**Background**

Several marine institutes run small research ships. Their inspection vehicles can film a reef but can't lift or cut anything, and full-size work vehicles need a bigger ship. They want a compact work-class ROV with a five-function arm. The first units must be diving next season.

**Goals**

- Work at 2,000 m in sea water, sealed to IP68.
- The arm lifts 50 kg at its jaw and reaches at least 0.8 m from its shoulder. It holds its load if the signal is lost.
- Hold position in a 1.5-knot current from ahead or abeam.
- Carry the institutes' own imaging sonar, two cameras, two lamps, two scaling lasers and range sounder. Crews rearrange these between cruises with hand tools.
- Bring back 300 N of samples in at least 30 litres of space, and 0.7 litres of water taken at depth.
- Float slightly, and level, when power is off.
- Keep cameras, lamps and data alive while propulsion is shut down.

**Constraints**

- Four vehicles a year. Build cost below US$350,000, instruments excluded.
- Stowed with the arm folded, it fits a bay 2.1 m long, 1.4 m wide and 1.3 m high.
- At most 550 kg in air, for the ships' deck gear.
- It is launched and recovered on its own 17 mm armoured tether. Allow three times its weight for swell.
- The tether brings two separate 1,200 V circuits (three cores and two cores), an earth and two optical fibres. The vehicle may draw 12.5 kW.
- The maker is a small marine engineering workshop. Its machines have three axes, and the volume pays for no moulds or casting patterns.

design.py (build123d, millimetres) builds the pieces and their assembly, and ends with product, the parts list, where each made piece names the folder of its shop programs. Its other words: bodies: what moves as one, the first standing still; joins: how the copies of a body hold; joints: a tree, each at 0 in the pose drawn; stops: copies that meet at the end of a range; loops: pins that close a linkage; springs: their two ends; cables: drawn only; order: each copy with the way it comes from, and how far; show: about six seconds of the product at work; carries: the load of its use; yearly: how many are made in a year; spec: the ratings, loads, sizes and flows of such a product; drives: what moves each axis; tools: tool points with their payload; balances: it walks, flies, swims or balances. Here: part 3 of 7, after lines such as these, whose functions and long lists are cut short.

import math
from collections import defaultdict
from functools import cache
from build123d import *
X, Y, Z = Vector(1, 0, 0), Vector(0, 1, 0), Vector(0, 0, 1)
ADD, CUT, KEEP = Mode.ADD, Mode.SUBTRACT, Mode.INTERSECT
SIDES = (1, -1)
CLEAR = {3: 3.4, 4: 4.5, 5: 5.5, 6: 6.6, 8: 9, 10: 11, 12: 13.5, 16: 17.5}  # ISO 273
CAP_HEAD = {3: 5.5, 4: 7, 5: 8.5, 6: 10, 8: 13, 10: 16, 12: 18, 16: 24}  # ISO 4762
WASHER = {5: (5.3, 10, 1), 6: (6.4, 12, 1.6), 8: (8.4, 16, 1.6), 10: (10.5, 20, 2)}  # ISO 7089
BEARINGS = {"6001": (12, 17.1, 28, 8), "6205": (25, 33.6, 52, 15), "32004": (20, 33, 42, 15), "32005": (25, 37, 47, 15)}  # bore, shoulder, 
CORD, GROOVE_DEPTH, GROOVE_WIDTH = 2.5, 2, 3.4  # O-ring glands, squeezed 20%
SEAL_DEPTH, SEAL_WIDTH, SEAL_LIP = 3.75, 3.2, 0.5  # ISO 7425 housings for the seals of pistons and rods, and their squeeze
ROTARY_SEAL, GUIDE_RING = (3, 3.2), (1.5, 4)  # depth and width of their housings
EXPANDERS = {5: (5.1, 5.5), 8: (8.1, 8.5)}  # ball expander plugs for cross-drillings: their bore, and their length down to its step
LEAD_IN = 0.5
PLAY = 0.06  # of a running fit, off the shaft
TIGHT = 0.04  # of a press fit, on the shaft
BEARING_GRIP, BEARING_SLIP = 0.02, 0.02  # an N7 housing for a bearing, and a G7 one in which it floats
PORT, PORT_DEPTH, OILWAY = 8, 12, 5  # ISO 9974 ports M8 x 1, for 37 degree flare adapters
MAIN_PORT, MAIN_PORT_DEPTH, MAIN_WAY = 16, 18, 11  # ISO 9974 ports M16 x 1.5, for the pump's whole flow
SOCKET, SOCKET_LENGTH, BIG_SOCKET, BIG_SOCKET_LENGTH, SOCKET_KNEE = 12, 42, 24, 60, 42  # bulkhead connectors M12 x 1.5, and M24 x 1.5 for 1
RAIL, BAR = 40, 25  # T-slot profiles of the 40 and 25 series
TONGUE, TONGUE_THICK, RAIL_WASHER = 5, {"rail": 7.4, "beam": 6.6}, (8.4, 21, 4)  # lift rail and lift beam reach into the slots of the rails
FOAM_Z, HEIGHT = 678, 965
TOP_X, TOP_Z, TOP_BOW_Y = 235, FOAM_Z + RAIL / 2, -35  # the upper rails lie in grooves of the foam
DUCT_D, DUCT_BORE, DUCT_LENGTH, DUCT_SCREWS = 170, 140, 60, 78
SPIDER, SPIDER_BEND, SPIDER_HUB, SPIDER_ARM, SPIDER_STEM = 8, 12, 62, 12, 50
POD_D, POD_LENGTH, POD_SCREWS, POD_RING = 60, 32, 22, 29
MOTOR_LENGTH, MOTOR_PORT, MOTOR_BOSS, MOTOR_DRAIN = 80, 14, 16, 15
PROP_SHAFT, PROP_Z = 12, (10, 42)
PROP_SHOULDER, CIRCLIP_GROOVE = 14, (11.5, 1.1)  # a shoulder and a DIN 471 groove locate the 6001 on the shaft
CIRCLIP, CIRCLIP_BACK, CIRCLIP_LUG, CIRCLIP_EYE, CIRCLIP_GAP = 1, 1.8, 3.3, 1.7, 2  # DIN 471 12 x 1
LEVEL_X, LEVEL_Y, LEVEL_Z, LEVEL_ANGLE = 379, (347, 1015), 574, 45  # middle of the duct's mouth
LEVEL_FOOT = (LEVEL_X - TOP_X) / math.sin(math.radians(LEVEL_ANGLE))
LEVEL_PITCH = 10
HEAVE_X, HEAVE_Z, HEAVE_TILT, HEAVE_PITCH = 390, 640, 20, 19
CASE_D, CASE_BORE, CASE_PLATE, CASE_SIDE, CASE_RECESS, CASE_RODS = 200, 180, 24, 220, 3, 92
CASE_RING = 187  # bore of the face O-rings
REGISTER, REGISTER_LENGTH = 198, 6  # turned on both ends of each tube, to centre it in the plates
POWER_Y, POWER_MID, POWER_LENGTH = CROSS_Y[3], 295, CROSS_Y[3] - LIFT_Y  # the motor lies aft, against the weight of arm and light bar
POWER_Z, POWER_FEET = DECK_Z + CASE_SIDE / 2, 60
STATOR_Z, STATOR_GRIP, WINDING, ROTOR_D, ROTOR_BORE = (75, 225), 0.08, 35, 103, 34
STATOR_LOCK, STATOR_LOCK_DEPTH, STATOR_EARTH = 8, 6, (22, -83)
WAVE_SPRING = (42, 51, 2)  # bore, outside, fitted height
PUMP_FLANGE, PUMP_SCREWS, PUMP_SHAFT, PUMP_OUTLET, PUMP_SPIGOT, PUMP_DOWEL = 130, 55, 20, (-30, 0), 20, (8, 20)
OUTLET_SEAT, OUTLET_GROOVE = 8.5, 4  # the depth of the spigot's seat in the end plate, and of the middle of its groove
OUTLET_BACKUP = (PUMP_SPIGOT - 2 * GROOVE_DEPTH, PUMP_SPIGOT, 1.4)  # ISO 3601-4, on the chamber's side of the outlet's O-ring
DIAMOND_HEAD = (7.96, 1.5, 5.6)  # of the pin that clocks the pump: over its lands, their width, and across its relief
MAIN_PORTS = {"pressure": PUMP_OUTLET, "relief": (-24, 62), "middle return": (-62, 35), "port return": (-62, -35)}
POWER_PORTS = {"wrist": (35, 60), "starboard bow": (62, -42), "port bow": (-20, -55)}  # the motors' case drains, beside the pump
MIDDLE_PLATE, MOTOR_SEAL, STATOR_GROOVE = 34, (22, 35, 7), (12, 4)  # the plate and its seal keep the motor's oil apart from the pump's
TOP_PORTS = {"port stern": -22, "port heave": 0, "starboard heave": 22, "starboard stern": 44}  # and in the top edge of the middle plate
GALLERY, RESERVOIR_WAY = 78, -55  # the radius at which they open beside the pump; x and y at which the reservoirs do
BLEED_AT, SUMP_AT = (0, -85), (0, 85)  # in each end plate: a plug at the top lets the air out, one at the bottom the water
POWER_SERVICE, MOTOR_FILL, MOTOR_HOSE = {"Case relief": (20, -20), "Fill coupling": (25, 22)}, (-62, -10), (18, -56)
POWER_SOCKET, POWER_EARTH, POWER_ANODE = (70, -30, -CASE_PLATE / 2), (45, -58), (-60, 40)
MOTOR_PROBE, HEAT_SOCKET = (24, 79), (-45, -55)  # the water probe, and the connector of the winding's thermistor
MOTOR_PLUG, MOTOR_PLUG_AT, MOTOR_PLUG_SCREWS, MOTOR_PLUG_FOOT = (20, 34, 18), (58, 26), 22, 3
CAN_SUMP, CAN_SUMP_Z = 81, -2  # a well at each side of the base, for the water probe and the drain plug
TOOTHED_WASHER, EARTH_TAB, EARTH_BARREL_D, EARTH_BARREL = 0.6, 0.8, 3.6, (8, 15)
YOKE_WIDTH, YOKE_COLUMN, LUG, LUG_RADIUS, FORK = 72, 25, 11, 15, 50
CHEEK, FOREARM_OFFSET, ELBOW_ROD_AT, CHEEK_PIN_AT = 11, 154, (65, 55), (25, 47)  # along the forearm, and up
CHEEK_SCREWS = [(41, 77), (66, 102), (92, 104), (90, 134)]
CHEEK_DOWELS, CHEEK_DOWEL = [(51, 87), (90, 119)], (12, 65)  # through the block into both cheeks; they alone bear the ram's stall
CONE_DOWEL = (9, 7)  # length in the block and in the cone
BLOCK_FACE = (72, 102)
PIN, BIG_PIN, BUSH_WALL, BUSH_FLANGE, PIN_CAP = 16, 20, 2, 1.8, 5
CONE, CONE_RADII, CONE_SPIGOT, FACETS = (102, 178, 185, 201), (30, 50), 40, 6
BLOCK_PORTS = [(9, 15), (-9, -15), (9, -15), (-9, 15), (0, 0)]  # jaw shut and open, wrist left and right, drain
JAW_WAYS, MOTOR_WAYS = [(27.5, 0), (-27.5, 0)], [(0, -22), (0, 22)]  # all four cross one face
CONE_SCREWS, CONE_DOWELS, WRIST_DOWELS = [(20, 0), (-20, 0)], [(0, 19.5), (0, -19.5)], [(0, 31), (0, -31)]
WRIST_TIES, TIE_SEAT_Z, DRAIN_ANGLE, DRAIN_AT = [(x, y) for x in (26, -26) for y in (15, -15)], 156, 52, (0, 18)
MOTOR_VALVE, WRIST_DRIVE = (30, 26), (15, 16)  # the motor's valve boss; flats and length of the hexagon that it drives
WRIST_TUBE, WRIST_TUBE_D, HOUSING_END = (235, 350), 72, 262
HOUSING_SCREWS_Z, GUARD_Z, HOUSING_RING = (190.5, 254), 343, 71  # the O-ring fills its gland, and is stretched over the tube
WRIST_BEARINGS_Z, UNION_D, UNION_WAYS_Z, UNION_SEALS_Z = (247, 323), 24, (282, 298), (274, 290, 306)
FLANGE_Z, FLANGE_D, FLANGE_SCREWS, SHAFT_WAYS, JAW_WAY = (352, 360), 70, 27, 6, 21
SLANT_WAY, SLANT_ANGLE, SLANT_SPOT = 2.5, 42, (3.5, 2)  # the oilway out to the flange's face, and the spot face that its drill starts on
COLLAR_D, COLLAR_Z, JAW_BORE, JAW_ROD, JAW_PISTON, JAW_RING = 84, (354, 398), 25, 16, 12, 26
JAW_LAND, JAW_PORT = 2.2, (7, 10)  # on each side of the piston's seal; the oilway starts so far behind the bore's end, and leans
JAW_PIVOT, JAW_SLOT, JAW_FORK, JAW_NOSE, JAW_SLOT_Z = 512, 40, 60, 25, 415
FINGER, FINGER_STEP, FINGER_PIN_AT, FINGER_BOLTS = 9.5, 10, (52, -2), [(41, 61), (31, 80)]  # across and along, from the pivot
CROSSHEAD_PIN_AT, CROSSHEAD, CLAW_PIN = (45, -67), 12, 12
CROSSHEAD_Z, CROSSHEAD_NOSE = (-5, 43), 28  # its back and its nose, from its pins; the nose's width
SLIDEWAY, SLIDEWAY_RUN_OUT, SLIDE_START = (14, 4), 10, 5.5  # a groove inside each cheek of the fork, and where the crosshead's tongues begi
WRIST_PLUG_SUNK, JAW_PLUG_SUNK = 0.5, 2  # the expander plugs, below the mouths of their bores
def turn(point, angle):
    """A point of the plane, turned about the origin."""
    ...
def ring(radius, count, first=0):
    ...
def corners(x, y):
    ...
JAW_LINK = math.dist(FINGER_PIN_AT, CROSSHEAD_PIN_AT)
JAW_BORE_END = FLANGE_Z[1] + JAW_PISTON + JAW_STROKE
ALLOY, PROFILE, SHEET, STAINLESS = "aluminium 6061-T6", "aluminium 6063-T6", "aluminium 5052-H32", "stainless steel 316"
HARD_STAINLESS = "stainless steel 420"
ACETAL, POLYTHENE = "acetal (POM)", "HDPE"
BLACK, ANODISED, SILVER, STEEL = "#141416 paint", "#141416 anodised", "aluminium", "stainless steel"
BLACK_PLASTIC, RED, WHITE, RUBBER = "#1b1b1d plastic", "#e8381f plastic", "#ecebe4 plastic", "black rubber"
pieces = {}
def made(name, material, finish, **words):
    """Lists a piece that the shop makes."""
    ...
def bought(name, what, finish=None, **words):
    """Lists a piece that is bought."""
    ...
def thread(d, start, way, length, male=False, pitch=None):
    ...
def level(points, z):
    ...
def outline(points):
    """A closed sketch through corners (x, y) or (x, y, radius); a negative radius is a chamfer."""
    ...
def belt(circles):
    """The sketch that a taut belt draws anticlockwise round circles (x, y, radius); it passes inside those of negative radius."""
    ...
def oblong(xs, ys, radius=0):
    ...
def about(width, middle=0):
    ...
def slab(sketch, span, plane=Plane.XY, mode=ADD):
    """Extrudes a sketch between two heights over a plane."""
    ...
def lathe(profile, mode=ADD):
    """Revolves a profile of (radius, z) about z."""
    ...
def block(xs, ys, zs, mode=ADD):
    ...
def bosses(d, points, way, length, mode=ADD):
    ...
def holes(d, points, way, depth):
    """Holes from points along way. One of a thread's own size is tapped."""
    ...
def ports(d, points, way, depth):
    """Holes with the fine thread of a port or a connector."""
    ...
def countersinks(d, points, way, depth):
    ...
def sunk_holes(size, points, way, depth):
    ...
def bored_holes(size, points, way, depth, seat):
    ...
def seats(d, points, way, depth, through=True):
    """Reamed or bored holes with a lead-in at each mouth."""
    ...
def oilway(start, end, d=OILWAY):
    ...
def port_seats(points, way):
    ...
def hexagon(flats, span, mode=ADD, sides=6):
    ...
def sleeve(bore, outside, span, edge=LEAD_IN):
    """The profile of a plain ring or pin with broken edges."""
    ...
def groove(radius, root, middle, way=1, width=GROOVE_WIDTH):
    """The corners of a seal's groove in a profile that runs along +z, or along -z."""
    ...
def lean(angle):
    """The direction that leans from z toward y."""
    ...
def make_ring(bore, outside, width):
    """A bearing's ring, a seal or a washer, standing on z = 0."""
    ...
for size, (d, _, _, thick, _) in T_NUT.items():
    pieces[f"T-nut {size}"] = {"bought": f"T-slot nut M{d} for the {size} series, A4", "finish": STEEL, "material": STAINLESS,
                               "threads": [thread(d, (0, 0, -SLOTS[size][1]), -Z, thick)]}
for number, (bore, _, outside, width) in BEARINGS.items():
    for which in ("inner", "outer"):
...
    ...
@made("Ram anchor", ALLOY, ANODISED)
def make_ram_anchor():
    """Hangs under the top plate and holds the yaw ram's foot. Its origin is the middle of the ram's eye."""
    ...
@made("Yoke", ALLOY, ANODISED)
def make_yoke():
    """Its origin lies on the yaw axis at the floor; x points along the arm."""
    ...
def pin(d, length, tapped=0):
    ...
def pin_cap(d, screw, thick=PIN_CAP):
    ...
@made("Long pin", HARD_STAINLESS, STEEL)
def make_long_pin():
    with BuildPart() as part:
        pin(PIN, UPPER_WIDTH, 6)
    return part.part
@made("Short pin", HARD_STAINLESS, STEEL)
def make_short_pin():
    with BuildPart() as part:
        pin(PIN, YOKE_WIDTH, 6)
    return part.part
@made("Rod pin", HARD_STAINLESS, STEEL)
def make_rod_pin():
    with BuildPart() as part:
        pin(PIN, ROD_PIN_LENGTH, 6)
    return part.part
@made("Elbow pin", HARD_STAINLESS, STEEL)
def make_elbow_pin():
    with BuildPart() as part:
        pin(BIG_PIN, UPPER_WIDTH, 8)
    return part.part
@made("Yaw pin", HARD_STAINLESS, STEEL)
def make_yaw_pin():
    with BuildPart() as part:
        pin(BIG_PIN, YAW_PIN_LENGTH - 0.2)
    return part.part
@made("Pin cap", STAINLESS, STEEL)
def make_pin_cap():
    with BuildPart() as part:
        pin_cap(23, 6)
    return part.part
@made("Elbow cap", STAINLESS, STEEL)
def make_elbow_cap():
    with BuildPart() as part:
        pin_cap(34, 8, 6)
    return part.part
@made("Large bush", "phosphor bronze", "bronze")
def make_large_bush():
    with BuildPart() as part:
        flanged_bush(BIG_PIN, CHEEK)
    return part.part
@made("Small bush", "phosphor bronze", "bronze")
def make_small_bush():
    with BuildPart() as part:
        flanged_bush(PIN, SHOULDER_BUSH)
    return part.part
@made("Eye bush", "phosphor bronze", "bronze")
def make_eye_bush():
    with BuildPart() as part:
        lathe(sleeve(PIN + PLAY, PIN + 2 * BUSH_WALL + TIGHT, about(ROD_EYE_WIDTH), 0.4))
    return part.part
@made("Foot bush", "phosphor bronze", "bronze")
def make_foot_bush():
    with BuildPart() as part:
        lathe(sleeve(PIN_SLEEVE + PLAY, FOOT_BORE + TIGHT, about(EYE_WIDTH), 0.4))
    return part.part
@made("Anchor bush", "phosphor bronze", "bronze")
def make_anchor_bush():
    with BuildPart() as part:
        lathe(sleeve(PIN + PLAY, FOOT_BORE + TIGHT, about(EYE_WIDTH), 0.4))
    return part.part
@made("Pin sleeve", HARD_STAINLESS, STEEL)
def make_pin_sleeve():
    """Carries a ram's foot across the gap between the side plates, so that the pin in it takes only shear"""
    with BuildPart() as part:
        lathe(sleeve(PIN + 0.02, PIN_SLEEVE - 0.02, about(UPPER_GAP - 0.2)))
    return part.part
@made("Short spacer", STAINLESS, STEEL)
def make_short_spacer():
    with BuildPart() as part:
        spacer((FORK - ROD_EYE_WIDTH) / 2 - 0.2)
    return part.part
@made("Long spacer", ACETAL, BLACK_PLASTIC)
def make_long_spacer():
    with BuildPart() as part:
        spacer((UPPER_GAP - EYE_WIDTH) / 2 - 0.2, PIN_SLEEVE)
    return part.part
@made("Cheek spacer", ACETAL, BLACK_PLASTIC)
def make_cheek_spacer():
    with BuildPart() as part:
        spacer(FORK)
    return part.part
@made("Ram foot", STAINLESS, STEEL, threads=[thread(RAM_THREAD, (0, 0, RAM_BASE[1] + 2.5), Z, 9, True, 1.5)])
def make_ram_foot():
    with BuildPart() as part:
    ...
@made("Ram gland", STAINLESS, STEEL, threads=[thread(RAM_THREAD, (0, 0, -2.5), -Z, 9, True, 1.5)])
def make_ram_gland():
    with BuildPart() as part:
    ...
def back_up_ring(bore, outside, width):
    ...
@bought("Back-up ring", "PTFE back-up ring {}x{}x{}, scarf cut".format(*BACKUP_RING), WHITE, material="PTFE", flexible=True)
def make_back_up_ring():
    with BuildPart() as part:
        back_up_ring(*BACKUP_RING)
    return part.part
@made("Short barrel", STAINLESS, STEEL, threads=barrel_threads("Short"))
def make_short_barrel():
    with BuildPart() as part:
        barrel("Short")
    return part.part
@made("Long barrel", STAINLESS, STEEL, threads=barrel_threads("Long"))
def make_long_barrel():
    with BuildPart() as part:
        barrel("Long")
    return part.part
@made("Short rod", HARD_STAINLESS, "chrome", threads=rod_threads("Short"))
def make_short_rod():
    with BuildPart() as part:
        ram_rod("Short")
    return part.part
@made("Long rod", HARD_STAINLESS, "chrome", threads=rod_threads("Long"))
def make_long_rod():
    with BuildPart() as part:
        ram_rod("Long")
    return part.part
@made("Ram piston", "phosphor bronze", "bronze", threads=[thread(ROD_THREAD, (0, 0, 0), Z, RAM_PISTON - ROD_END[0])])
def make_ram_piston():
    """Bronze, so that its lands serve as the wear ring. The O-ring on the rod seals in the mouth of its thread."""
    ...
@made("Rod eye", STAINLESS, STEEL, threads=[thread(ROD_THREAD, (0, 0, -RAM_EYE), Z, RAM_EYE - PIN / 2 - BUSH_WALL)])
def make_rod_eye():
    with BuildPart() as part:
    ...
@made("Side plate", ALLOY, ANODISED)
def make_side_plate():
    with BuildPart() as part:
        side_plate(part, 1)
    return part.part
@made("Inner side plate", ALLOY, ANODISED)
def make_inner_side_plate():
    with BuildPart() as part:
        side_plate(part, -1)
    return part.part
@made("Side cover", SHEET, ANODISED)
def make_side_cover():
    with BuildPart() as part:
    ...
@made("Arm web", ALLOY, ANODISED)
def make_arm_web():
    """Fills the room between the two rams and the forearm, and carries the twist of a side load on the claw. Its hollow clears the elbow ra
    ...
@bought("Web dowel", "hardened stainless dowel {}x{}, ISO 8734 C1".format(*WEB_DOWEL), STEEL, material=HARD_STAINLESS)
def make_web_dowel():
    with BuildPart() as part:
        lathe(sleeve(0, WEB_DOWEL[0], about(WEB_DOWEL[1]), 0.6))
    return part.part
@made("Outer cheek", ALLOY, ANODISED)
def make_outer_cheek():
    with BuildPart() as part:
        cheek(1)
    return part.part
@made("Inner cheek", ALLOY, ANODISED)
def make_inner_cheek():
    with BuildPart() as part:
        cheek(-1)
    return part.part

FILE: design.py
@made("Elbow block", ALLOY, ANODISED)
def make_elbow_block():
    """Joins the cheeks, and leads the five hoses into the wrist."""
    back, front = BLOCK_FACE
    with BuildPart() as part:
        slab(outline([(front, FOREARM_OFFSET + 30), (back, FOREARM_OFFSET + 30, 3), (back, 118, 7), (56, 108, 8), (28, 78, 7), (46, 66, 7),
                      (68, 88, 12), (front, 92, 4)]), about(FORK))
        for side in SIDES:
            holes(5, level(CHEEK_SCREWS, side * FORK / 2), -Z * side, 15)
        seats(CHEEK_DOWEL[0] - 0.02, level(CHEEK_DOWELS, FORK / 2), -Z, FORK)
        mouths = [(back, FOREARM_OFFSET + up, out) for up, out in BLOCK_PORTS]
        ports(PORT, mouths, X, PORT_DEPTH)
        holes(OILWAY - 0.2, mouths, X, front - back)
        port_seats([(front, y, z) for _, y, z in mouths], -X)
        holes(CLEAR[12], [(back, FOREARM_OFFSET + up, out) for up, out in CONE_SCREWS], X, front - back)
        holes(5.98, [(front, FOREARM_OFFSET + up, out) for up, out in CONE_DOWELS], -X, CONE_DOWEL[0])
    return part.part


@bought("Cheek dowel", "hardened stainless dowel {}x{}, ISO 8734 C1".format(*CHEEK_DOWEL), STEEL, material=HARD_STAINLESS)
def make_cheek_dowel():
    with BuildPart() as part:
        lathe(sleeve(0, CHEEK_DOWEL[0], about(CHEEK_DOWEL[1]), 0.6))
    return part.part


@bought("Cone dowel", f"ISO2338 6x{sum(CONE_DOWEL)}", material=STAINLESS)
def make_cone_dowel():
    with BuildPart() as part:
        lathe(sleeve(0, 6, (0, sum(CONE_DOWEL)), 0.6))
    return part.part


# ================================================================ arm: wrist, along z from the elbow; x is up
FACET_ANGLES = [360 * (k + 0.5) / FACETS for k in range(FACETS)]
REAR_SCREWS = (60, 120, 240, 300)
CONE_SLOPE = math.degrees(math.atan2(CONE_RADII[1] - CONE_RADII[0], CONE[1] - CONE[0]))
CONE_SEAL_Z = CONE[3] - 4
DOWEL_Z = (CONE[3] - 8, CONE[3] + 42)
VALVE_Z, DRIVE_Z = CONE[3] - MOTOR_VALVE[1], WRIST_TUBE[0] - WRIST_DRIVE[1]
WELL_Z = VALVE_Z - 1  # the boss stands free in its well, which is open to the drain
WRIST_BEARINGS = ("32004", "32005")  # back to back; the nut takes out their play
REAR_CUP_Z = WRIST_BEARINGS_Z[0] + BEARINGS[WRIST_BEARINGS[0]][3]
UNION = (REAR_CUP_Z + 1, WRIST_BEARINGS_Z[1] - 1)


def radial(angle):
    return Vector(*turn((1, 0), angle))


def radial_holes(d, radius, z, depth, angles=FACET_ANGLES):
    for angle in angles:
        holes(d, [radial(angle) * radius + Z * z], -radial(angle), depth)


def wrist_cone_profile():
    r, well = CONE_SPIGOT - PLAY / 2, MOTOR_VALVE[0] / 2 + 0.1
    return [(0, CONE[0]), (CONE_RADII[0], CONE[0]), (CONE_RADII[1], CONE[1]), (CONE_RADII[1], CONE[2], -LEAD_IN), (r, CONE[2]),
            *groove(r, CONE_SPIGOT - GROOVE_DEPTH, CONE_SEAL_Z), (r, CONE[3], -LEAD_IN), (well, CONE[3], -LEAD_IN), (well, WELL_Z), (0, WELL_Z)]


@made("Wrist cone", ALLOY, ANODISED)
def make_wrist_cone():
    with BuildPart() as part:
        lathe(wrist_cone_profile())
        for angle in FACET_ANGLES:
            flank = Plane(Rot(0, 0, angle) * Pos(CONE_RADII[0], 0, CONE[0]) * Rot(0, CONE_SLOPE - 90, 0) * Rot(180, 0, 0))
            slab(outline([(9, -9.5, 4.5), (71, -19, 4.5), (71, 19, 4.5), (9, 9.5, 4.5)]), (-6, 2), flank, CUT)
        holes(12, level(CONE_SCREWS, CONE[0]), Z, 31)
        holes(6.02, level(CONE_DOWELS, CONE[0]), Z, CONE_DOWEL[1] + 0.5)
        for x, y in WRIST_TIES:  # four screws clamp the motor between cone and tube
            slab(belt([(k * x, k * y, CAP_HEAD[6] / 2 + 0.5) for k in (1, 2)]), (CONE[0], TIE_SEAT_Z), mode=CUT)
        holes(CLEAR[6], level(WRIST_TIES, CONE[3]), -Z, CONE[3] - TIE_SEAT_Z)
        for start, end in zip(level(BLOCK_PORTS, CONE[0]), level(JAW_WAYS + MOTOR_WAYS, CONE[3]) + [(0, 0, WELL_Z)]):
            start, end = Vector(start), Vector(end)
            oilway(tuple(start - (end - start) * 0.02), tuple(end + (end - start) * 0.02))
        port_seats(level(JAW_WAYS + MOTOR_WAYS, CONE[3]), -Z)
        holes(5.98, level(WRIST_DOWELS, CONE[3]), -Z, CONE[3] - DOWEL_Z[0])
        radial_holes(5, CONE_SPIGOT, HOUSING_SCREWS_Z[0], 13, REAR_SCREWS)
    return part.part


WRIST_MOTOR = "short orbital hydraulic motor 40 cm3, 175 bar, 100 Nm, with its own disc valve and cardan shaft, manifold ports and hexagon socket"


@bought("Wrist motor", WRIST_MOTOR, "steel", grams=1250)
def make_wrist_motor():
    """The jaw's oil passes through two oilways beside its bolt holes, and what leaks in the wrist through its case."""
    back, front, r = CONE[3], WRIST_TUBE[0], CONE_SPIGOT - 0.05
    with BuildPart() as part:
        lathe([(2, VALVE_Z), (MOTOR_VALVE[0] / 2, VALVE_Z, -LEAD_IN), (MOTOR_VALVE[0] / 2, back), (r, back, -0.3), (r, front, -0.3),
               (13.05, front), (13.05, DRIVE_Z - 4), (2, DRIVE_Z - 4)])
        for d, points in ((OILWAY - 0.2, JAW_WAYS), (6.1, WRIST_DOWELS), (CLEAR[6], WRIST_TIES)):
            holes(d, level(points, back), Z, front - back)
        holes(OILWAY - 0.2, level(MOTOR_WAYS, back), Z, 12)
    return part.part


@bought("Wrist motor output", WRIST_MOTOR, "steel", grams=55)
def make_wrist_motor_output():
    with BuildPart() as part:
        lathe(sleeve(4, 26, (DRIVE_Z - 3.9, WRIST_TUBE[0]), 0))
        hexagon(WRIST_DRIVE[0] + 0.05, (DRIVE_Z - 1, WRIST_TUBE[0]), CUT)
    return part.part


def wrist_housing_profile():
    step, r, gland = WRIST_TUBE[0] + 6, CONE_RADII[1], WRIST_TUBE_D / 2 + GROOVE_DEPTH
    return [(CONE_SPIGOT, CONE[2], -1), (r, CONE[2], -LEAD_IN), (r, 222), (44, 244), (41, HOUSING_END, -1), (WRIST_TUBE_D / 2, HOUSING_END),
            (WRIST_TUBE_D / 2, step + GROOVE_WIDTH, -0.3), (gland, step + GROOVE_WIDTH), (gland, step, -LEAD_IN), (CONE_SPIGOT, step)]


@made("Wrist housing", ALLOY, ANODISED)
def make_wrist_housing():
    with BuildPart() as part:
        lathe(wrist_housing_profile())
        radial_holes(CLEAR[5], CONE_RADII[1], HOUSING_SCREWS_Z[0], 16, REAR_SCREWS)
        radial_holes(9.5, CONE_RADII[1], HOUSING_SCREWS_Z[0], 4, REAR_SCREWS)
        radial_holes(CLEAR[4], 44, HOUSING_SCREWS_Z[1], 10)
        radial_holes(8.5, 44, HOUSING_SCREWS_Z[1], 4)
    return part.part

def wrist_tube_profile():
    front, r, union, relief = WRIST_BEARINGS_Z[1], WRIST_TUBE_D / 2 - PLAY / 2, UNION_D / 2 + 0.1, 19.5
    rear_seat, seat = ((BEARINGS[number][2] - BEARING_GRIP) / 2 for number in WRIST_BEARINGS)
    cuts = sorted([(z, *ROTARY_SEAL) for z in UNION_SEALS_Z] + [(z, 2, OILWAY) for z in UNION_WAYS_Z], reverse=True)
    return [(rear_seat, WRIST_TUBE[0], -LEAD_IN), (CONE_SPIGOT - PLAY, WRIST_TUBE[0], -LEAD_IN), (CONE_SPIGOT - PLAY, WRIST_TUBE[0] + 6), (r, WRIST_TUBE[0] + 6),
            (r, WRIST_TUBE[1], -LEAD_IN), (seat, WRIST_TUBE[1], -LEAD_IN), (seat, front), (relief, front), (relief, UNION[1]), (union, UNION[1], -1),
            *[p for z, depth, width in cuts for p in groove(union, UNION_D / 2 + depth, z, -1, width)],
            (union, UNION[0], -1), (relief, UNION[0]), (relief, REAR_CUP_Z), (rear_seat, REAR_CUP_Z)]


@made("Wrist tube", ALLOY, ANODISED)
def make_wrist_tube():
    """Carries the bearings, and is the fixed half of the oil union."""
    r = WRIST_TUBE_D / 2
    with BuildPart() as part:
        lathe(wrist_tube_profile())
        for angle in FACET_ANGLES:
            flank = Plane(Rot(0, 0, angle) * Pos(r, 0, 0) * Rot(0, -90, 0) * Rot(180, 0, 0))
            slab(oblong((HOUSING_END + 4, GUARD_Z - 10), about(50)), (-2, 1), flank, CUT)
        port_seats(level(JAW_WAYS, WRIST_TUBE[0]), Z)
        for (x, _), z, angle in zip(JAW_WAYS, UNION_WAYS_Z, (0, 180)):
            oilway((x, 0, WRIST_TUBE[0]), (x, 0, z + 0.5))
            radial_holes(OILWAY - 0.8, r, z, r - 10, [angle])
            radial_holes(EXPANDERS[5][0], r, z, WRIST_PLUG_SUNK + EXPANDERS[5][1], [angle])
        holes(6.02, level(WRIST_DOWELS, WRIST_TUBE[0]), Z, DOWEL_Z[1] - WRIST_TUBE[0] + 1)
        holes(6, level(WRIST_TIES, WRIST_TUBE[0]), Z, 13.5)
        holes(2.8, [(*DRAIN_AT, UNION[0])], Z, UNION[1] - UNION[0])  # drains the front bearing's chamber
        radial_holes(2.5, CONE_SPIGOT, WRIST_TUBE[0] + 3, 21, [DRAIN_ANGLE])  # and this what seeps to the motor's rim
        for z in (HOUSING_SCREWS_Z[1], GUARD_Z):
            radial_holes(4, r, z, 10)
    return part.part


def rope_guard_profile():
    return sleeve(WRIST_TUBE_D, WRIST_TUBE_D + 8, (GUARD_Z - 7, COLLAR_Z[0] - 1), 0.8)


@made("Rope guard", ALLOY, ANODISED)
def make_rope_guard():
    with BuildPart() as part:
        lathe(rope_guard_profile())
        radial_holes(CLEAR[4], WRIST_TUBE_D / 2 + 4, GUARD_Z, 6)
        radial_holes(8.5, WRIST_TUBE_D / 2 + 4, GUARD_Z, 1)
    return part.part


def wrist_shaft_profile():
    """It grows by steps, so that the union's lands pass the front bearing untouched, and a taper opens the seals."""
    (rear, front), land = WRIST_BEARINGS_Z, UNION_D / 2
    (small, _), (large, width) = ((BEARINGS[number][0] + BEARING_GRIP / 2, BEARINGS[number][3]) for number in WRIST_BEARINGS)
    return [(0, DRIVE_Z), (9, DRIVE_Z, -1), (9, rear - 11), (10, rear - 11, -1), (10, rear - 2), (8.8, rear - 2), (8.8, rear + 0.5),
            (small / 2, rear + 0.5, -LEAD_IN), (small / 2, UNION[0]), (land, UNION[0] + 6), (land, front - 0.5), (large / 2, front + 0.5),
            (large / 2, front + width), (16, front + width), (16, front + width + 2), (17.5, front + width + 2, -1), (17.5, FLANGE_Z[0]),
            (FLANGE_D / 2 - PLAY / 2, FLANGE_Z[0], -LEAD_IN), (FLANGE_D / 2 - PLAY / 2, FLANGE_Z[1], -LEAD_IN), (0, FLANGE_Z[1])]


@made("Wrist shaft", HARD_STAINLESS, STEEL, threads=[thread(20, (0, 0, WRIST_BEARINGS_Z[0] - 11), Z, 9, True, 1.5)])
def make_wrist_shaft():
    """Two oilways lead from the union's grooves to the two sides of the jaw piston."""
    face = FLANGE_Z[1]
    with BuildPart() as part:
        lathe(wrist_shaft_profile())
        for angle in FACET_ANGLES:
            slab(Rot(0, 0, angle) * oblong((WRIST_DRIVE[0] / 2, 12), about(20)), (DRIVE_Z, WRIST_TUBE[0] + 0.5), mode=CUT)
        for side, z in zip(SIDES, UNION_WAYS_Z):
            holes(6.8, [(side * SHAFT_WAYS, 0, face)], -Z, face - z + 2)
            holes(2.5, [(side * UNION_D / 2, 0, z)], -X * side, UNION_D / 2 - SHAFT_WAYS)
            countersinks(4.5, [(side * UNION_D / 2, 0, z)], -X * side, 1)
        holes(EXPANDERS[8][0], [(SHAFT_WAYS, 0, face)], -Z, EXPANDERS[8][1])
        mouth, way, (d, depth) = Vector(JAW_WAY, 0, face), -Z.rotate(Axis.Y, SLANT_ANGLE), SLANT_SPOT
        holes(d, [mouth - way * depth], way, 2 * depth)
        holes(SLANT_WAY, [mouth], way, (SHAFT_WAYS - JAW_WAY) / way.X)
        sunk_holes(6, level(ring(FLANGE_SCREWS, 6, 30), FLANGE_Z[0]), Z, face - FLANGE_Z[0])
    return part.part


@bought("Wrist nut", "ISO4035 M20x1.5", STEEL, material=STAINLESS)
def make_wrist_nut():
    with BuildPart() as part:
        hexagon(30, (0, 10))
        holes(20, [(0, 0, 0)], Z, 10)
    return part.part


@bought("Dowel", "ISO2338 6x50")
def make_dowel():
    with BuildPart() as part:
        lathe(sleeve(0, 6, (0, DOWEL_Z[1] - DOWEL_Z[0]), 0.6))
    return part.part


# ================================================================ arm: claw, along z from the elbow; its pins lie along y
JAW_GUIDE_Z, JAW_SEAL_Z, JAW_WIPER_Z = JAW_BORE_END + 4, JAW_BORE_END + 9.5, JAW_SLOT_Z - 4
JAW_PISTON_SEAL_Z = JAW_BORE_END - JAW_PISTON + JAW_LAND + SEAL_WIDTH / 2
SLIDEWAY_Z = JAW_SLOT_Z + 0.5
JAW_PORT_AT, JAW_PORT_WAY = Vector(COLLAR_D / 2 + 0.5, 0, JAW_BORE_END - JAW_PORT[0]), Vector(-lean(JAW_PORT[1]).Z, 0, lean(JAW_PORT[1]).Y)


def claw_body_profile():
    face, rod, gland = FLANGE_Z[1], JAW_ROD / 2 + 0.1, JAW_RING / 2 + CORD
    return [(FLANGE_D / 2, COLLAR_Z[0], -LEAD_IN), (COLLAR_D / 2, COLLAR_Z[0], -2), (COLLAR_D / 2, COLLAR_Z[1], -5), (35, COLLAR_Z[1]), (35, JAW_PIVOT + JAW_NOSE),
            (0, JAW_PIVOT + JAW_NOSE), (0, JAW_SLOT_Z + 4), (rod, JAW_SLOT_Z + 4), *groove(rod, 11, JAW_WIPER_Z + 2.5, -1, 5),
            *groove(rod, JAW_ROD / 2 + SEAL_DEPTH, JAW_SEAL_Z, -1, SEAL_WIDTH), *groove(rod, JAW_ROD / 2 + GUIDE_RING[0], JAW_GUIDE_Z, -1, GUIDE_RING[1]),
            (rod, JAW_BORE_END), (JAW_BORE / 2, JAW_BORE_END), (JAW_BORE / 2, face + GROOVE_DEPTH, -LEAD_IN), (gland, face + GROOVE_DEPTH), (gland, face), (FLANGE_D / 2, face)]


@made("Claw body", ALLOY, ANODISED)
def make_claw_body():
    end = JAW_PIVOT + JAW_NOSE
    with BuildPart() as part:
        lathe(claw_body_profile())
        slab(belt([(-43, 350, 0), (43, 350, 0), (43, COLLAR_Z[1], 0), (35, COLLAR_Z[1] + 7, -7), (0, JAW_PIVOT, JAW_NOSE), (-35, COLLAR_Z[1] + 7, -7), (-43, COLLAR_Z[1], 0)]),
             about(100), Plane.XZ, KEEP)
        for side in SIDES:
            block(about(100), (side * JAW_FORK / 2, side * 50), (COLLAR_Z[1], end), CUT)
        slab(oblong(about(JAW_SLOT), (JAW_SLOT_Z, end + 20), 6.5), about(100), Plane.YZ, CUT)
        slab(oblong(about(JAW_SLOT + 2 * SLIDEWAY[1]), (SLIDEWAY_Z, end + 20), SLIDEWAY_RUN_OUT), about(SLIDEWAY[0]), Plane.YZ, CUT)
        seats(BIG_PIN, [(0, -JAW_FORK / 2, JAW_PIVOT)], Y, JAW_FORK)
        holes(6, level(ring(FLANGE_SCREWS, 6, 30), FLANGE_Z[1]), Z, 16)
        port_seats([(JAW_WAY, 0, FLANGE_Z[1])], Z)
        oilway((JAW_WAY, 0, FLANGE_Z[1]), (JAW_WAY, 0, JAW_BORE_END), 3.7)
        holes(3.2, [JAW_PORT_AT], JAW_PORT_WAY, (COLLAR_D - JAW_BORE) / 2 + 1.8)  # it opens ahead of the seal's travel
        holes(EXPANDERS[5][0], [JAW_PORT_AT], JAW_PORT_WAY, JAW_PLUG_SUNK + EXPANDERS[5][1])
    return part.part


@made("Jaw piston", HARD_STAINLESS, "chrome")
def make_jaw_piston():
    back, r, end = JAW_BORE_END - JAW_PISTON, JAW_BORE / 2 - PLAY, JAW_PIVOT + CROSSHEAD_PIN_AT[1] + CROSSHEAD_Z[0]
    neck = back + SEAL_WIDTH + 2 * JAW_LAND
    with BuildPart() as part:
        lathe([(0, back), (r, back, -LEAD_IN), *groove(r, JAW_BORE / 2 - SEAL_DEPTH, JAW_PISTON_SEAL_Z, 1, SEAL_WIDTH), (r, neck), (r - 2, neck), (r - 2, JAW_BORE_END),
               (JAW_ROD / 2, JAW_BORE_END), (JAW_ROD / 2, end, -0.8), (0, end)])
        holes(8, [(0, 0, end)], -Z, 18)
    return part.part


CLAW_WIDTH = 3 * FINGER_STEP + FINGER  # the four finger plates
FINGER_WIDTH = 2 * FINGER_STEP + FINGER  # one finger


@made("Crosshead", "phosphor bronze", "#26221e paint")
def make_crosshead():
    """Its tongues run in the grooves of the fork, and keep the moment of a load on one finger off the rod."""
    reach, (back, nose), half = CROSSHEAD_PIN_AT[0], CROSSHEAD_Z, CROSSHEAD_NOSE / 2
    arm = [(27, back - 5, -5), (reach, 0, CROSSHEAD), (half + CROSSHEAD, 2 * CROSSHEAD, -CROSSHEAD), (half - 4, nose - 4, 4)]
    with BuildPart() as part:
        slab(belt(arm + [(-x, *rest) for x, *rest in arm[::-1]]), about(CLAW_WIDTH), Plane.XZ)
        block(about(SLIDEWAY[0] - PLAY), about(CLAW_WIDTH + 2 * SLIDEWAY[1]), (SLIDE_START, nose))
        for side in SIDES:
            block((side * (reach - 15), side * 70), about(FINGER + 1, side * FINGER_STEP / 2), about(40), CUT)
            slab(oblong(about(2 * 31), (-2 * CROSSHEAD, back + 7), 3.5), sorted((side * (CLAW_WIDTH / 2 - 7), side * 30)), Plane.XZ, CUT)
        seats(CLAW_PIN, [(s * reach, -CLAW_WIDTH / 2, 0) for s in SIDES], Y, CLAW_WIDTH)
        bored_holes(8, [(0, 0, nose)], -Z, nose - back, nose - CROSSHEAD)
    return part.part


@made("Finger plate", ALLOY, ANODISED)
def make_finger_plate():
    """Flat, about the pivot: x across the claw, y toward the tip."""
    teeth = [(-8, 119, 1), (1, 110, -2.2), (0, 102, 0), (7, 98, -2.2), (6, 89, 0), (13, 85, -2.2), (12, 76, 0), (16, 62, -5), (6, 42, 3), (-2, 32, -5)]
    with BuildPart() as part:
        slab(belt([(0, 0, 22), (*FINGER_PIN_AT, 16), (-30, 30, 91), (-2, 66, 52), *teeth]), about(FINGER))
        slab(outline([(24, 22, 4), (51, 19, 4), (46, 48, 4), (32, 48, 4)]), about(FINGER), mode=CUT)
        top = FINGER / 2
        seats(BIG_PIN + 2 * BUSH_WALL, [(0, 0, top)], -Z, FINGER)
        seats(CLAW_PIN, [(*FINGER_PIN_AT, top)], -Z, FINGER)
        holes(CLEAR[5], level(FINGER_BOLTS, top), -Z, FINGER)
    return part.part


@made("Finger bush", "phosphor bronze", "bronze")
def make_finger_bush():
    with BuildPart() as part:
        lathe(sleeve(BIG_PIN + PLAY, BIG_PIN + 2 * BUSH_WALL + TIGHT, about(FINGER), 0.4))
    return part.part


@made("Finger spacer", STAINLESS, STEEL)
def make_finger_spacer():
    with BuildPart() as part:
        lathe(sleeve(CLEAR[5], 11, about(2 * FINGER_STEP - FINGER), 0.3))
    return part.part


@made("Jaw link", "phosphor bronze", "#26221e paint")
def make_jaw_link():
    with BuildPart() as part:
        slab(belt([(0, 0, 12), (JAW_LINK / 2, -48, -40), (JAW_LINK, 0, 12), (JAW_LINK / 2, 48, -40)]), about(FINGER))
        seats(CLAW_PIN + 0.05, [(x, 0, FINGER / 2) for x in (0, JAW_LINK)], -Z, FINGER)
    return part.part


@made("Jaw pin", HARD_STAINLESS, STEEL)
def make_jaw_pin():
    with BuildPart() as part:
        pin(BIG_PIN, JAW_FORK, 10)
    return part.part


@made("Crosshead pin", HARD_STAINLESS, STEEL)
def make_crosshead_pin():
    with BuildPart() as part:
        pin(CLAW_PIN, CLAW_WIDTH, 6)
    return part.part


@made("Finger pin", HARD_STAINLESS, STEEL)
def make_finger_pin():
    with BuildPart() as part:
        pin(CLAW_PIN, FINGER_WIDTH, 6)
    return part.part


@made("Claw cap", STAINLESS, STEEL)
def make_claw_cap():
    with BuildPart() as part:
        pin_cap(29, 6, 4.5)
    return part.part


@made("Jaw cap", STAINLESS, STEEL)
def make_jaw_cap():
    with BuildPart() as part:
        pin_cap(2 * JAW_NOSE, 10, 7)
    return part.part


# ================================================================ thrusters, along z from the duct's mouth toward its tail; y is up
POD_Z = (-SPIDER - POD_LENGTH, -SPIDER)
LEVEL_RISE = FOAM_Z - LEVEL_Z
LEVEL_HOLES = [(x, -LEVEL_FOOT + z) for x, z in corners(LEVEL_PITCH, LEVEL_PITCH)]
HEAVE_RISE = (HEAVE_X - TOP_X - RAIL / 2) / math.cos(math.radians(HEAVE_TILT))  # to where the spider's faces meet
HEAVE_HOLES = TOP_Z - HEAVE_Z + HEAVE_RISE * math.sin(math.radians(HEAVE_TILT))  # up the foot from there
SPIDERS = {"level": (LEVEL_RISE, 90, LEVEL_FOOT + 22), "heave": (HEAVE_RISE, 90 + HEAVE_TILT, HEAVE_HOLES + 18)}  # rise, bend, length of the foot
THRUSTER_MOTOR = "hydraulic axial piston motor 3 cm3, 207 bar, 7 Nm, 2400 rpm, with case drain, open at its shaft, which floats and is shouldered and grooved for a 6001"
MOTOR_TAIL = POD_Z[0] - MOTOR_LENGTH - MOTOR_BOSS
CIRCLIP_Z = POD_Z[0] + BEARINGS["6001"][3]


@bought("Thruster motor", THRUSTER_MOTOR, BLACK, grams=1450, threads=[thread(5, (*p, POD_Z[0]), -Z, 14) for p in ring(POD_SCREWS, 3, 90)])
def make_thruster_motor():
    face, back = POD_Z[0], POD_Z[0] - MOTOR_LENGTH
    with BuildPart() as part:
        lathe([(0, back), (24, back, -4), (27, back + 22), (27, face - 16), (POD_D / 2, face - 16), (POD_D / 2, face), (10, face), (10, face - 1),
               (PROP_SHOULDER / 2 + 0.05, face - 1), (PROP_SHOULDER / 2 + 0.05, face - 50), (0, face - 50)])
        holes(5, level(ring(POD_SCREWS, 3, 90), face), -Z, 14)
        bosses(11, [(s * MOTOR_PORT, 0, back) for s in SIDES], -Z, MOTOR_BOSS)
        bosses(9, [(0, MOTOR_DRAIN, back)], -Z, MOTOR_BOSS)
        holes(3, [(0, MOTOR_DRAIN, MOTOR_TAIL)], Z, MOTOR_BOSS + 2)
        oilway((0, MOTOR_DRAIN, back), (0, PROP_SHOULDER / 2 + 1.6, face), 2.7)  # the case is open to the pod
    return part.part


@bought("Thruster shaft", THRUSTER_MOTOR, STEEL, grams=150, threads=[thread(8, (0, 0, PROP_Z[1] - 1), Z, 13, True)])
def make_thruster_shaft():
    """The shoulder passes the thrust to the bearing astern, and the circlip ahead."""
    r, seat, (root, width) = PROP_SHAFT / 2, (PROP_SHAFT + BEARING_GRIP / 2) / 2, CIRCLIP_GROOVE
    face, back = POD_Z[0], POD_Z[0] - 49.5
    with BuildPart() as part:
        lathe([(0, back), (PROP_SHOULDER / 2, back), (PROP_SHOULDER / 2, face), (seat, face), (seat, CIRCLIP_Z),
               (root / 2, CIRCLIP_Z), (root / 2, CIRCLIP_Z + width), (r, CIRCLIP_Z + width),
               (r, PROP_Z[1] - 1, -LEAD_IN), (4, PROP_Z[1] - 1), (4, PROP_Z[1] + 12, -LEAD_IN), (0, PROP_Z[1] + 12)])
        block((r - 1.5, r), about(PROP_SHAFT), (PROP_Z[0], PROP_Z[1]), CUT)
    return part.part


@bought("Thruster circlip", f"circlip DIN 471 {PROP_SHAFT}x{CIRCLIP}, stainless", STEEL, material="stainless spring steel 301", flexible=True)
def make_thruster_circlip():
    r, offset = CIRCLIP_GROOVE[0] / 2, CIRCLIP_BACK / 4
    with BuildPart() as part:
        bosses(2 * (r + CIRCLIP_LUG), [(0, 0, 0)], Z, CIRCLIP)
        block(about(CIRCLIP_GAP + 2 * CIRCLIP_LUG), (0, PROP_SHAFT), (0, CIRCLIP), KEEP)
        bosses(2 * (r + CIRCLIP_BACK - offset), [(0, -offset, 0)], Z, CIRCLIP)
        holes(2 * r, [(0, 0, 0)], Z, CIRCLIP)
        block(about(CIRCLIP_GAP), (0, PROP_SHAFT), (0, CIRCLIP), CUT)
        holes(CIRCLIP_EYE, [(s * (CIRCLIP_GAP + CIRCLIP_LUG) / 2, r + CIRCLIP_BACK - offset, 0) for s in SIDES], Z, CIRCLIP)
    return part.part


@bought("Propeller", "three-blade ducted propeller 136 mm, D bore 12", BLACK_PLASTIC, material="PA6-GF30")
def make_propeller():
    middle = sum(PROP_Z) / 2
    with BuildPart() as blade:
        for radius, chord, thick, pitch in ((10, 28, 4, 50), (70, 62, 2.4, 19)):
            with BuildSketch(Plane.YZ.offset(radius)):
                with BuildLine():
                    for side in SIDES:
                        ThreePointArc(*[Vector(0, middle) + turn(p, pitch) for p in ((-side * chord / 2, 0), (0, side * thick / 2), (side * chord / 2, 0))])
                make_face()
        loft(ruled=True)
        bosses(DUCT_BORE - 4, [(0, 0, 0)], Z, DUCT_LENGTH, KEEP)
    with BuildPart() as part:
        lathe([(0, PROP_Z[0]), (18, PROP_Z[0]), (18, middle + 8), (11, PROP_Z[1]), (0, PROP_Z[1])])
        with PolarLocations(0, 3):
            add(blade.part)
        holes(PROP_SHAFT + 0.05, [(0, 0, PROP_Z[0])], Z, PROP_Z[1] - PROP_Z[0] - 0.8)
        block((PROP_SHAFT / 2 - 1.45, 8), about(10), PROP_Z)
        holes(8.4, [(0, 0, PROP_Z[1] - 1)], Z, 1)
    return part.part


def thruster_pod_profile():
    outside, width = BEARINGS["6001"][2] - BEARING_GRIP, BEARINGS["6001"][3]
    gland, floor = POD_RING / 2 + CORD + 0.2, POD_Z[0] + GROOVE_DEPTH
    return [(outside / 2, floor, -0.3), (gland, floor), (gland, POD_Z[0]), (POD_D / 2, POD_Z[0], -LEAD_IN), (POD_D / 2, POD_Z[1], -LEAD_IN),
            (11, POD_Z[1], -LEAD_IN), (11, POD_Z[1] - 7), (9.5, POD_Z[1] - 7), (9.5, POD_Z[0] + width), (outside / 2, POD_Z[0] + width)]


@made("Thruster pod", ALLOY, ANODISED)
def make_thruster_pod():
    """Holds the thrust bearing and the shaft seal in the motor's case oil, which its drain hose keeps just above the sea's pressure"""
    with BuildPart() as part:
        lathe(thruster_pod_profile())
        holes(CLEAR[5], level(ring(POD_SCREWS, 3, 90), POD_Z[0]), Z, POD_LENGTH)
    return part.part


def duct_profile():
    inside, outside = DUCT_BORE / 2, DUCT_D / 2
    return [(inside + 2.5, 0, 1.5), (outside, 0, 2), (outside, 24, 60), (outside - 5, DUCT_LENGTH, 2), (inside, DUCT_LENGTH, 2), (inside, 12, 30)]


@made("Blue duct", ACETAL, "#1f4fd0 plastic")
def make_duct():
    with BuildPart() as part:
        lathe(duct_profile())
        holes(5, level(ring(DUCT_SCREWS, 3, 90), 0), Z, 17)
    return part.part

pieces["Black duct"] = {**pieces["Blue duct"], "finish": BLACK_PLASTIC}


def spider_star(reach):
    """The flat of a spider: hub, two arms, and the stem as far as reach."""
    with BuildSketch() as sketch:
        Circle(SPIDER_HUB / 2)
        for angle in (210, 330):
            add(Rot(0, 0, angle) * belt([(0, 0, SPIDER_ARM / 2), (DUCT_SCREWS - 1, 0, SPIDER_ARM / 2 + 2.5)]))
        half = SPIDER_STEM / 2
        add(outline([(-11, 0), (11, 0), (11, 45), (half, 68), (half, reach), (-half, reach), (-half, 68), (-11, 45)]))
        with Locations((0, 0)):
            Circle(9, mode=CUT)
    return sketch.sketch


def spider_bend(kind):
    """Where the bend begins, and the plane of the foot's outer face."""
    rise, angle, _ = SPIDERS[kind]
    start = rise - (SPIDER_BEND + SPIDER) * math.tan(math.radians(angle / 2))
    along = lean(90 + angle)
    return start, Plane((0, rise, 0), x_dir=X, z_dir=X.cross(along))


def spider(kind):
    rise, angle, length = SPIDERS[kind]
    start, foot = spider_bend(kind)
    slab(spider_star(start), (-SPIDER, 0))
    revolve(Plane.XZ.offset(-start) * oblong(about(SPIDER_STEM), (-SPIDER, 0)), Axis((0, start, -SPIDER - SPIDER_BEND), -X), angle)
    slab(oblong(about(SPIDER_STEM), (rise - start, length)), (-SPIDER, 0), foot)
    holes(CLEAR[5], level(ring(POD_SCREWS, 3, 90) + ring(DUCT_SCREWS, 3, 90), 0), -Z, SPIDER)
    return foot


@made("Level spider", STAINLESS, BLACK)
def make_level_spider():
    with BuildPart() as part:
        spider("level")
        holes(CLEAR[6], [(x, LEVEL_RISE, z) for x, z in LEVEL_HOLES], -Y, SPIDER)
    return part.part


@made("Heave spider", STAINLESS, BLACK)
def make_heave_spider():
    with BuildPart() as part:
        foot = spider("heave")
        holes(CLEAR[6], [foot.from_local_coords((s * HEAVE_PITCH, HEAVE_HOLES)) for s in SIDES], -foot.z_dir, SPIDER)
        holes(RAIL_WASHER[1] + 1, [foot.from_local_coords((0, HEAVE_HOLES))], -foot.z_dir, SPIDER)
    return part.part


# ================================================================ power unit, along z from the middle of its aft plate; y is down
CASE_ROD_AT = corners(CASE_RODS, CASE_RODS)
ROD_THREADS = [thread(8, (*p, CASE_PLATE / 2), -Z, CASE_PLATE) for p in CASE_ROD_AT]
CASE_FACE = CASE_PLATE / 2 - CASE_RECESS  # where a tube ends
MIDDLE_FACE = MIDDLE_PLATE / 2 - CASE_RECESS
MOTOR_BEARINGS_Z = (CASE_FACE - 15, POWER_MID - MIDDLE_FACE)
PUMP_Z, OUTLET_GROOVE_Z = POWER_MID + MIDDLE_FACE, about(GROOVE_WIDTH + OUTLET_BACKUP[2], POWER_LENGTH - CASE_FACE + OUTLET_GROOVE)
MOTOR_PLUG_FEET = [(MOTOR_PLUG_AT[0], MOTOR_PLUG_AT[1] + s * MOTOR_PLUG_SCREWS) for s in SIDES]
MOTOR = "three-phase induction motor set 11 kW, 3450 rpm, 30 Nm, oil-immersed, with a thermistor in its winding and plugs on 300 mm leads"
PUMP = "axial piston pump 14 cm3, pressure-compensated at 207 bar, with its torque limiter set to 29 Nm"
PUMP_DOWELS, STATOR_LOCKS = ring(PUMP_SCREWS, 2), (0, 180)


def case_plate(faces, rod_hole, thick=CASE_PLATE):
    """A square end plate, with a recess and an O-ring groove for a tube on the faces named."""
    floor = thick / 2 - CASE_RECESS
    slab(oblong(about(CASE_SIDE), about(CASE_SIDE), 14), about(thick))
    for face in faces:
        holes(REGISTER, [(0, 0, face * thick / 2)], -Z * face, CASE_RECESS)
        countersinks(REGISTER + 2 * LEAD_IN, [(0, 0, face * thick / 2)], -Z * face, LEAD_IN)
        lathe(sleeve(CASE_RING - 1, CASE_RING - 1 + 2 * (GROOVE_WIDTH + 0.1), sorted((face * floor, face * (floor - GROOVE_DEPTH))), 0), CUT)
    holes(rod_hole, level(CASE_ROD_AT, thick / 2), -Z, thick)


def power_feet():
    holes(8, [(s * POWER_FEET, CASE_SIDE / 2, 0) for s in SIDES], -Y, 17)


@bought("Toothed washer", "toothed lock washer DIN 6798 A M5, A4", STEEL, material=STAINLESS)
def make_toothed_washer():
    return make_ring(*WASHER[5][:2], TOOTHED_WASHER)


@bought("Toothed washer M8", "toothed lock washer DIN 6798 A M8, A4", STEEL, material=STAINLESS)
def make_large_toothed_washer():
    return make_ring(*WASHER[8][:2], TOOTHED_WASHER)


@bought("Earth lug", "ring terminal M5 for 1.5 mm2, tinned copper", STEEL, material="copper")
def make_earth_lug():
    (bore, outside, _), (near, far), r = WASHER[5], EARTH_BARREL, EARTH_BARREL_D / 2
    with BuildPart() as part:
        slab(belt([(0, 0, outside / 2), (near + 1, 0, r - 0.5)]), (0, EARTH_TAB))
        bosses(EARTH_BARREL_D, [(near, 0, r + 0.1)], X, far - near)
        holes(bore, [(0, 0, 0)], Z, EARTH_TAB)
    return part.part


@made("Motor end plate", ALLOY, ANODISED, threads=ROD_THREADS)
def make_motor_end_plate():
    with BuildPart() as part:
        case_plate([1], 8)
        seats(BEARINGS["6205"][2] + BEARING_SLIP, [(0, 0, CASE_FACE)], -Z, 15 + WAVE_SPRING[2], through=False)  # the bearing floats on a wave spring
        ports(BIG_SOCKET, [POWER_SOCKET], Z, CASE_PLATE)
        ports(SOCKET, level([MOTOR_PROBE, HEAT_SOCKET], -CASE_PLATE / 2), Z, CASE_PLATE)
        ports(PORT, level([BLEED_AT, SUMP_AT, MOTOR_FILL, MOTOR_HOSE], -CASE_PLATE / 2), Z, CASE_PLATE)
        holes(4, level(MOTOR_PLUG_FEET, CASE_FACE), -Z, 11)
        anode_hole((*POWER_ANODE, -CASE_PLATE / 2), Z)
        holes(5, [(*POWER_EARTH, CASE_FACE)], -Z, 12)
        power_feet()
    return part.part


@bought("Motor plug", "keyed plug and socket for use in oil, three ways 3 kV 15 A, latching, foot mounted", WHITE, grams=30)
def make_motor_plug():
    width, length, height = MOTOR_PLUG
    with BuildPart() as part:
        slab(oblong(about(width), about(2 * MOTOR_PLUG_SCREWS + 10), 4), (0, MOTOR_PLUG_FOOT))
        slab(oblong(about(width), about(length)), (0, height))
        holes(CLEAR[4], [(0, s * MOTOR_PLUG_SCREWS, 0) for s in SIDES], Z, MOTOR_PLUG_FOOT)
    return part.part


@made("Middle plate", ALLOY, ANODISED)
def make_middle_plate():
    """A closed wall between motor and pump. Reservoirs, case drains and the oil's temperature sensor enter by its edges, on the pump's side."""
    edge = -CASE_SIDE / 2
    with BuildPart() as part:
        case_plate(SIDES, CLEAR[8], MIDDLE_PLATE)
        block(about(CASE_SIDE), (CASE_SIDE / 2 - 2, CASE_SIDE / 2), about(MIDDLE_PLATE), CUT)
        seats(BEARINGS["6205"][2] - BEARING_GRIP, [(0, 0, -MIDDLE_FACE)], Z, 15, through=False)
        holes(40, [(0, 0, -MIDDLE_FACE)], Z, 17)
        holes(30, [(0, 0, MIDDLE_FACE)], -Z, 2 * MIDDLE_FACE)
        seats(MOTOR_SEAL[1], [(0, 0, MIDDLE_FACE)], -Z, MOTOR_SEAL[2], through=False)
        holes(8, level(ring(PUMP_SCREWS, 4, 45), MIDDLE_FACE), -Z, 18)
        holes(PUMP_DOWEL[0] - 0.02, level(PUMP_DOWELS, MIDDLE_FACE), -Z, PUMP_DOWEL[1] / 2)
        for x in TOP_PORTS.values():
            y = -round(math.sqrt(GALLERY**2 - x**2))
            ports(PORT, [(x, edge, 0)], Y, PORT_DEPTH)
            holes(6.5, [(x, edge, 0)], Y, y - edge)
            holes(9, [(x, y, MIDDLE_FACE)], -Z, MIDDLE_FACE + 4)
        for mouth, way in (((RESERVOIR_WAY, edge, 0), Y), ((edge, RESERVOIR_WAY, 0), X)):
            ports(MAIN_PORT, [mouth], way, MAIN_PORT_DEPTH)
            holes(MAIN_WAY, [mouth], way, RESERVOIR_WAY - edge - 3)
        holes(18, [(RESERVOIR_WAY, RESERVOIR_WAY, MIDDLE_FACE)], -Z, MIDDLE_FACE + 7)
        ports(SOCKET, [(CASE_SIDE / 2, 0, 0)], -X, 16)  # the sensor's tip lies in a well like the can's
        holes(6.5, [(CASE_SIDE / 2, 0, 0)], -X, CASE_SIDE / 2 - CAN_SUMP)
        holes(15, [(CAN_SUMP, 0, MIDDLE_FACE)], -Z, MIDDLE_FACE + 4)
    return part.part


@made("Pump end plate", ALLOY, ANODISED)
def make_pump_end_plate():
    with BuildPart() as part:
        case_plate([-1], CLEAR[8])
        ports(MAIN_PORT, level(MAIN_PORTS.values(), CASE_PLATE / 2), -Z, CASE_PLATE)
        ports(PORT, level([*POWER_PORTS.values(), *POWER_SERVICE.values(), BLEED_AT, SUMP_AT], CASE_PLATE / 2), -Z, CASE_PLATE)
        seats(PUMP_SPIGOT, [(*PUMP_OUTLET, -CASE_FACE)], Z, OUTLET_SEAT, through=False)
        power_feet()
    return part.part


def case_outside(length):
    """Drawn tube, with a register turned on each end."""
    end = [((REGISTER - PLAY) / 2, 0, -LEAD_IN), ((REGISTER - PLAY) / 2, REGISTER_LENGTH), (CASE_D / 2, REGISTER_LENGTH + 1)]
    return [*end, *[(r, length - z, *edge) for r, z, *edge in end[::-1]]]


def case_tube(length):
    """Its ends and their seats are left bare, so that the tie rods draw tubes and plates into one earthed case."""
    lathe([*case_outside(length), (CASE_BORE / 2, length, -LEAD_IN), (CASE_BORE / 2, 0, -LEAD_IN)])


@made("Motor tube", ALLOY, ANODISED)
def make_motor_tube():
    """It is warmed, and the stator pressed in as far as a shoulder. Two screws hold the core when the tube grows warm, and bond the two."""
    length, shoulder, r = POWER_MID - MIDDLE_FACE - CASE_FACE, STATOR_Z[1] - CASE_FACE, (CASE_BORE - STATOR_GRIP) / 2
    with BuildPart() as part:
        lathe([(r, 0, -LEAD_IN), *case_outside(length), (CASE_BORE / 2 - 1, length, -LEAD_IN),
               (CASE_BORE / 2 - 1, shoulder), (r, shoulder)])
        radial_holes(STATOR_LOCK, CASE_D / 2, sum(STATOR_Z) / 2 - CASE_FACE, (CASE_D - CASE_BORE) / 2 + 1, STATOR_LOCKS)
    return part.part


@made("Pump tube", ALLOY, ANODISED)
def make_pump_tube():
    with BuildPart() as part:
        case_tube(POWER_LENGTH - PUMP_Z - CASE_FACE)
    return part.part

@bought("Stator", MOTOR, "copper", grams=24500)
def make_stator():
    (front, back), bore, r = STATOR_Z, ROTOR_D / 2 + 0.5, CASE_BORE / 2
    with BuildPart() as part:
        lathe([(bore, front), (bore + 4, front), (bore + 4, front - WINDING, 10), (r - 9, front - WINDING, 10), (r - 9, front), (r, front, -LEAD_IN),
               (r, back, -LEAD_IN), (r - 9, back), (r - 9, back + WINDING, 10), (bore + 4, back + WINDING, 10), (bore + 4, back), (bore, back)])
        radial_holes(STATOR_LOCK + 0.2, r, (front + back) / 2, STATOR_LOCK_DEPTH, STATOR_LOCKS)
        for side in SIDES:  # air passes the core at the top, and water at the bottom
            block(about(STATOR_GROOVE[0]), (side * (r - STATOR_GROOVE[1]), side * r), STATOR_Z, CUT)
    return part.part


@bought("Rotor", MOTOR, "steel", grams=8200)
def make_rotor():
    with BuildPart() as part:
        lathe(sleeve(ROTOR_BORE, ROTOR_D, STATOR_Z, 1))
    return part.part


def motor_shaft_profile():
    front, back = MOTOR_BEARINGS_Z
    r, seat, end = BEARINGS["6205"][0] / 2 + 0.005, ROTOR_BORE / 2 + TIGHT / 2, PUMP_Z + 28
    return [(0, front + 0.5), (r, front + 0.5, -LEAD_IN), (r, front + 15), (16, front + 15), (16, STATOR_Z[0] - 2), (seat, STATOR_Z[0]), (seat, STATOR_Z[1]),
            (20, STATOR_Z[1]), (20, STATOR_Z[1] + 10), (16, STATOR_Z[1] + 14), (16, back), (r, back), (r, back + 16, -LEAD_IN),
            (MOTOR_SEAL[0] / 2, back + 16), (MOTOR_SEAL[0] / 2, PUMP_Z + 0.5), (PUMP_SHAFT / 2 - 0.02, PUMP_Z + 3.5), (PUMP_SHAFT / 2 - 0.02, end, -LEAD_IN), (0, end)]


@made("Motor shaft", "steel C45", "steel")
def make_motor_shaft():
    with BuildPart() as part:
        lathe(motor_shaft_profile())
        block(about(PUMP_SHAFT), (PUMP_SHAFT / 2 - 2, PUMP_SHAFT), (PUMP_Z + 4, PUMP_Z + 30), CUT)
    return part.part


@bought("Coupling", "flexible jaw coupling 60 Nm, D bores 20", "aluminium", grams=220)
def make_coupling():
    with BuildPart() as part:
        lathe(sleeve(PUMP_SHAFT, 46, (PUMP_Z + 4, PUMP_Z + 54), 1))
        block(about(16), (PUMP_SHAFT / 2 - 1.95, 12), (PUMP_Z + 4, PUMP_Z + 54))
    return part.part


@bought("Pump", PUMP, "steel", grams=9000)
def make_pump():
    face, end = PUMP_Z, POWER_LENGTH - CASE_FACE + OUTLET_SEAT - 0.5
    with BuildPart() as part:
        lathe([(26, face), (PUMP_FLANGE / 2, face), (PUMP_FLANGE / 2, face + 12), (38, face + 12), (38, face + 62), (47, face + 70), (47, face + 180, -5),
               (0, face + 180), (0, face + 150), (PUMP_SHAFT / 2 + 0.03, face + 150), (PUMP_SHAFT / 2 + 0.03, face + 54.2), (26, face + 54.2)])
        holes(CLEAR[8], level(ring(PUMP_SCREWS, 4, 45), face), Z, 12)
        holes(PUMP_DOWEL[0] + 0.02, level(PUMP_DOWELS, face), Z, 12)
        (near, far), spigot = OUTLET_GROOVE_Z, PUMP_SPIGOT - 0.05
        for d, start, stop in ((spigot, face + 180, near), (PUMP_SPIGOT - 2 * GROOVE_DEPTH, near, far), (spigot, far, end)):
            bosses(d, [(*PUMP_OUTLET, start)], Z, stop - start)
        holes(MAIN_WAY, [(*PUMP_OUTLET, end)], -Z, 50)
    return part.part


@bought("Outlet back-up ring", "PTFE back-up ring {}x{}x{}, scarf cut".format(*OUTLET_BACKUP), WHITE, material="PTFE", flexible=True)
def make_outlet_back_up_ring():
    with BuildPart() as part:
        back_up_ring(*OUTLET_BACKUP)
    return part.part


@bought("Pump dowel", "ISO2338 {}x{}".format(*PUMP_DOWEL))
def make_pump_dowel():
    with BuildPart() as part:
        lathe(sleeve(0, PUMP_DOWEL[0], (0, PUMP_DOWEL[1]), 0.8))
    return part.part


@bought("Pump diamond pin", "hardened diamond locating pin {}x{}, m6 shank, head {}".format(*PUMP_DOWEL, DIAMOND_HEAD[0]), "steel", material="tool steel O1")
def make_pump_diamond_pin():
    """Its head is relieved along x, toward the round dowel, and takes up 0.16 either way in the distance of the pump's holes."""
    (d, length), (head, land, relief) = PUMP_DOWEL, DIAMOND_HEAD
    edge = math.sqrt(head**2 - land**2) / 2
    flanks = outline([(land / 2, d), (land / 2, edge), (relief / 2, 0), (land / 2, -edge), (land / 2, -d), (d, -d), (d, d)])
    with BuildPart() as part:
        lathe([(0, 0), (d / 2, 0, -0.8), (d / 2, length / 2), (head / 2, length / 2), (head / 2, length, -0.8), (0, length)])
        for angle in (0, 180):
            slab(Rot(0, 0, angle) * flanks, (length / 2, length), mode=CUT)
    return part.part
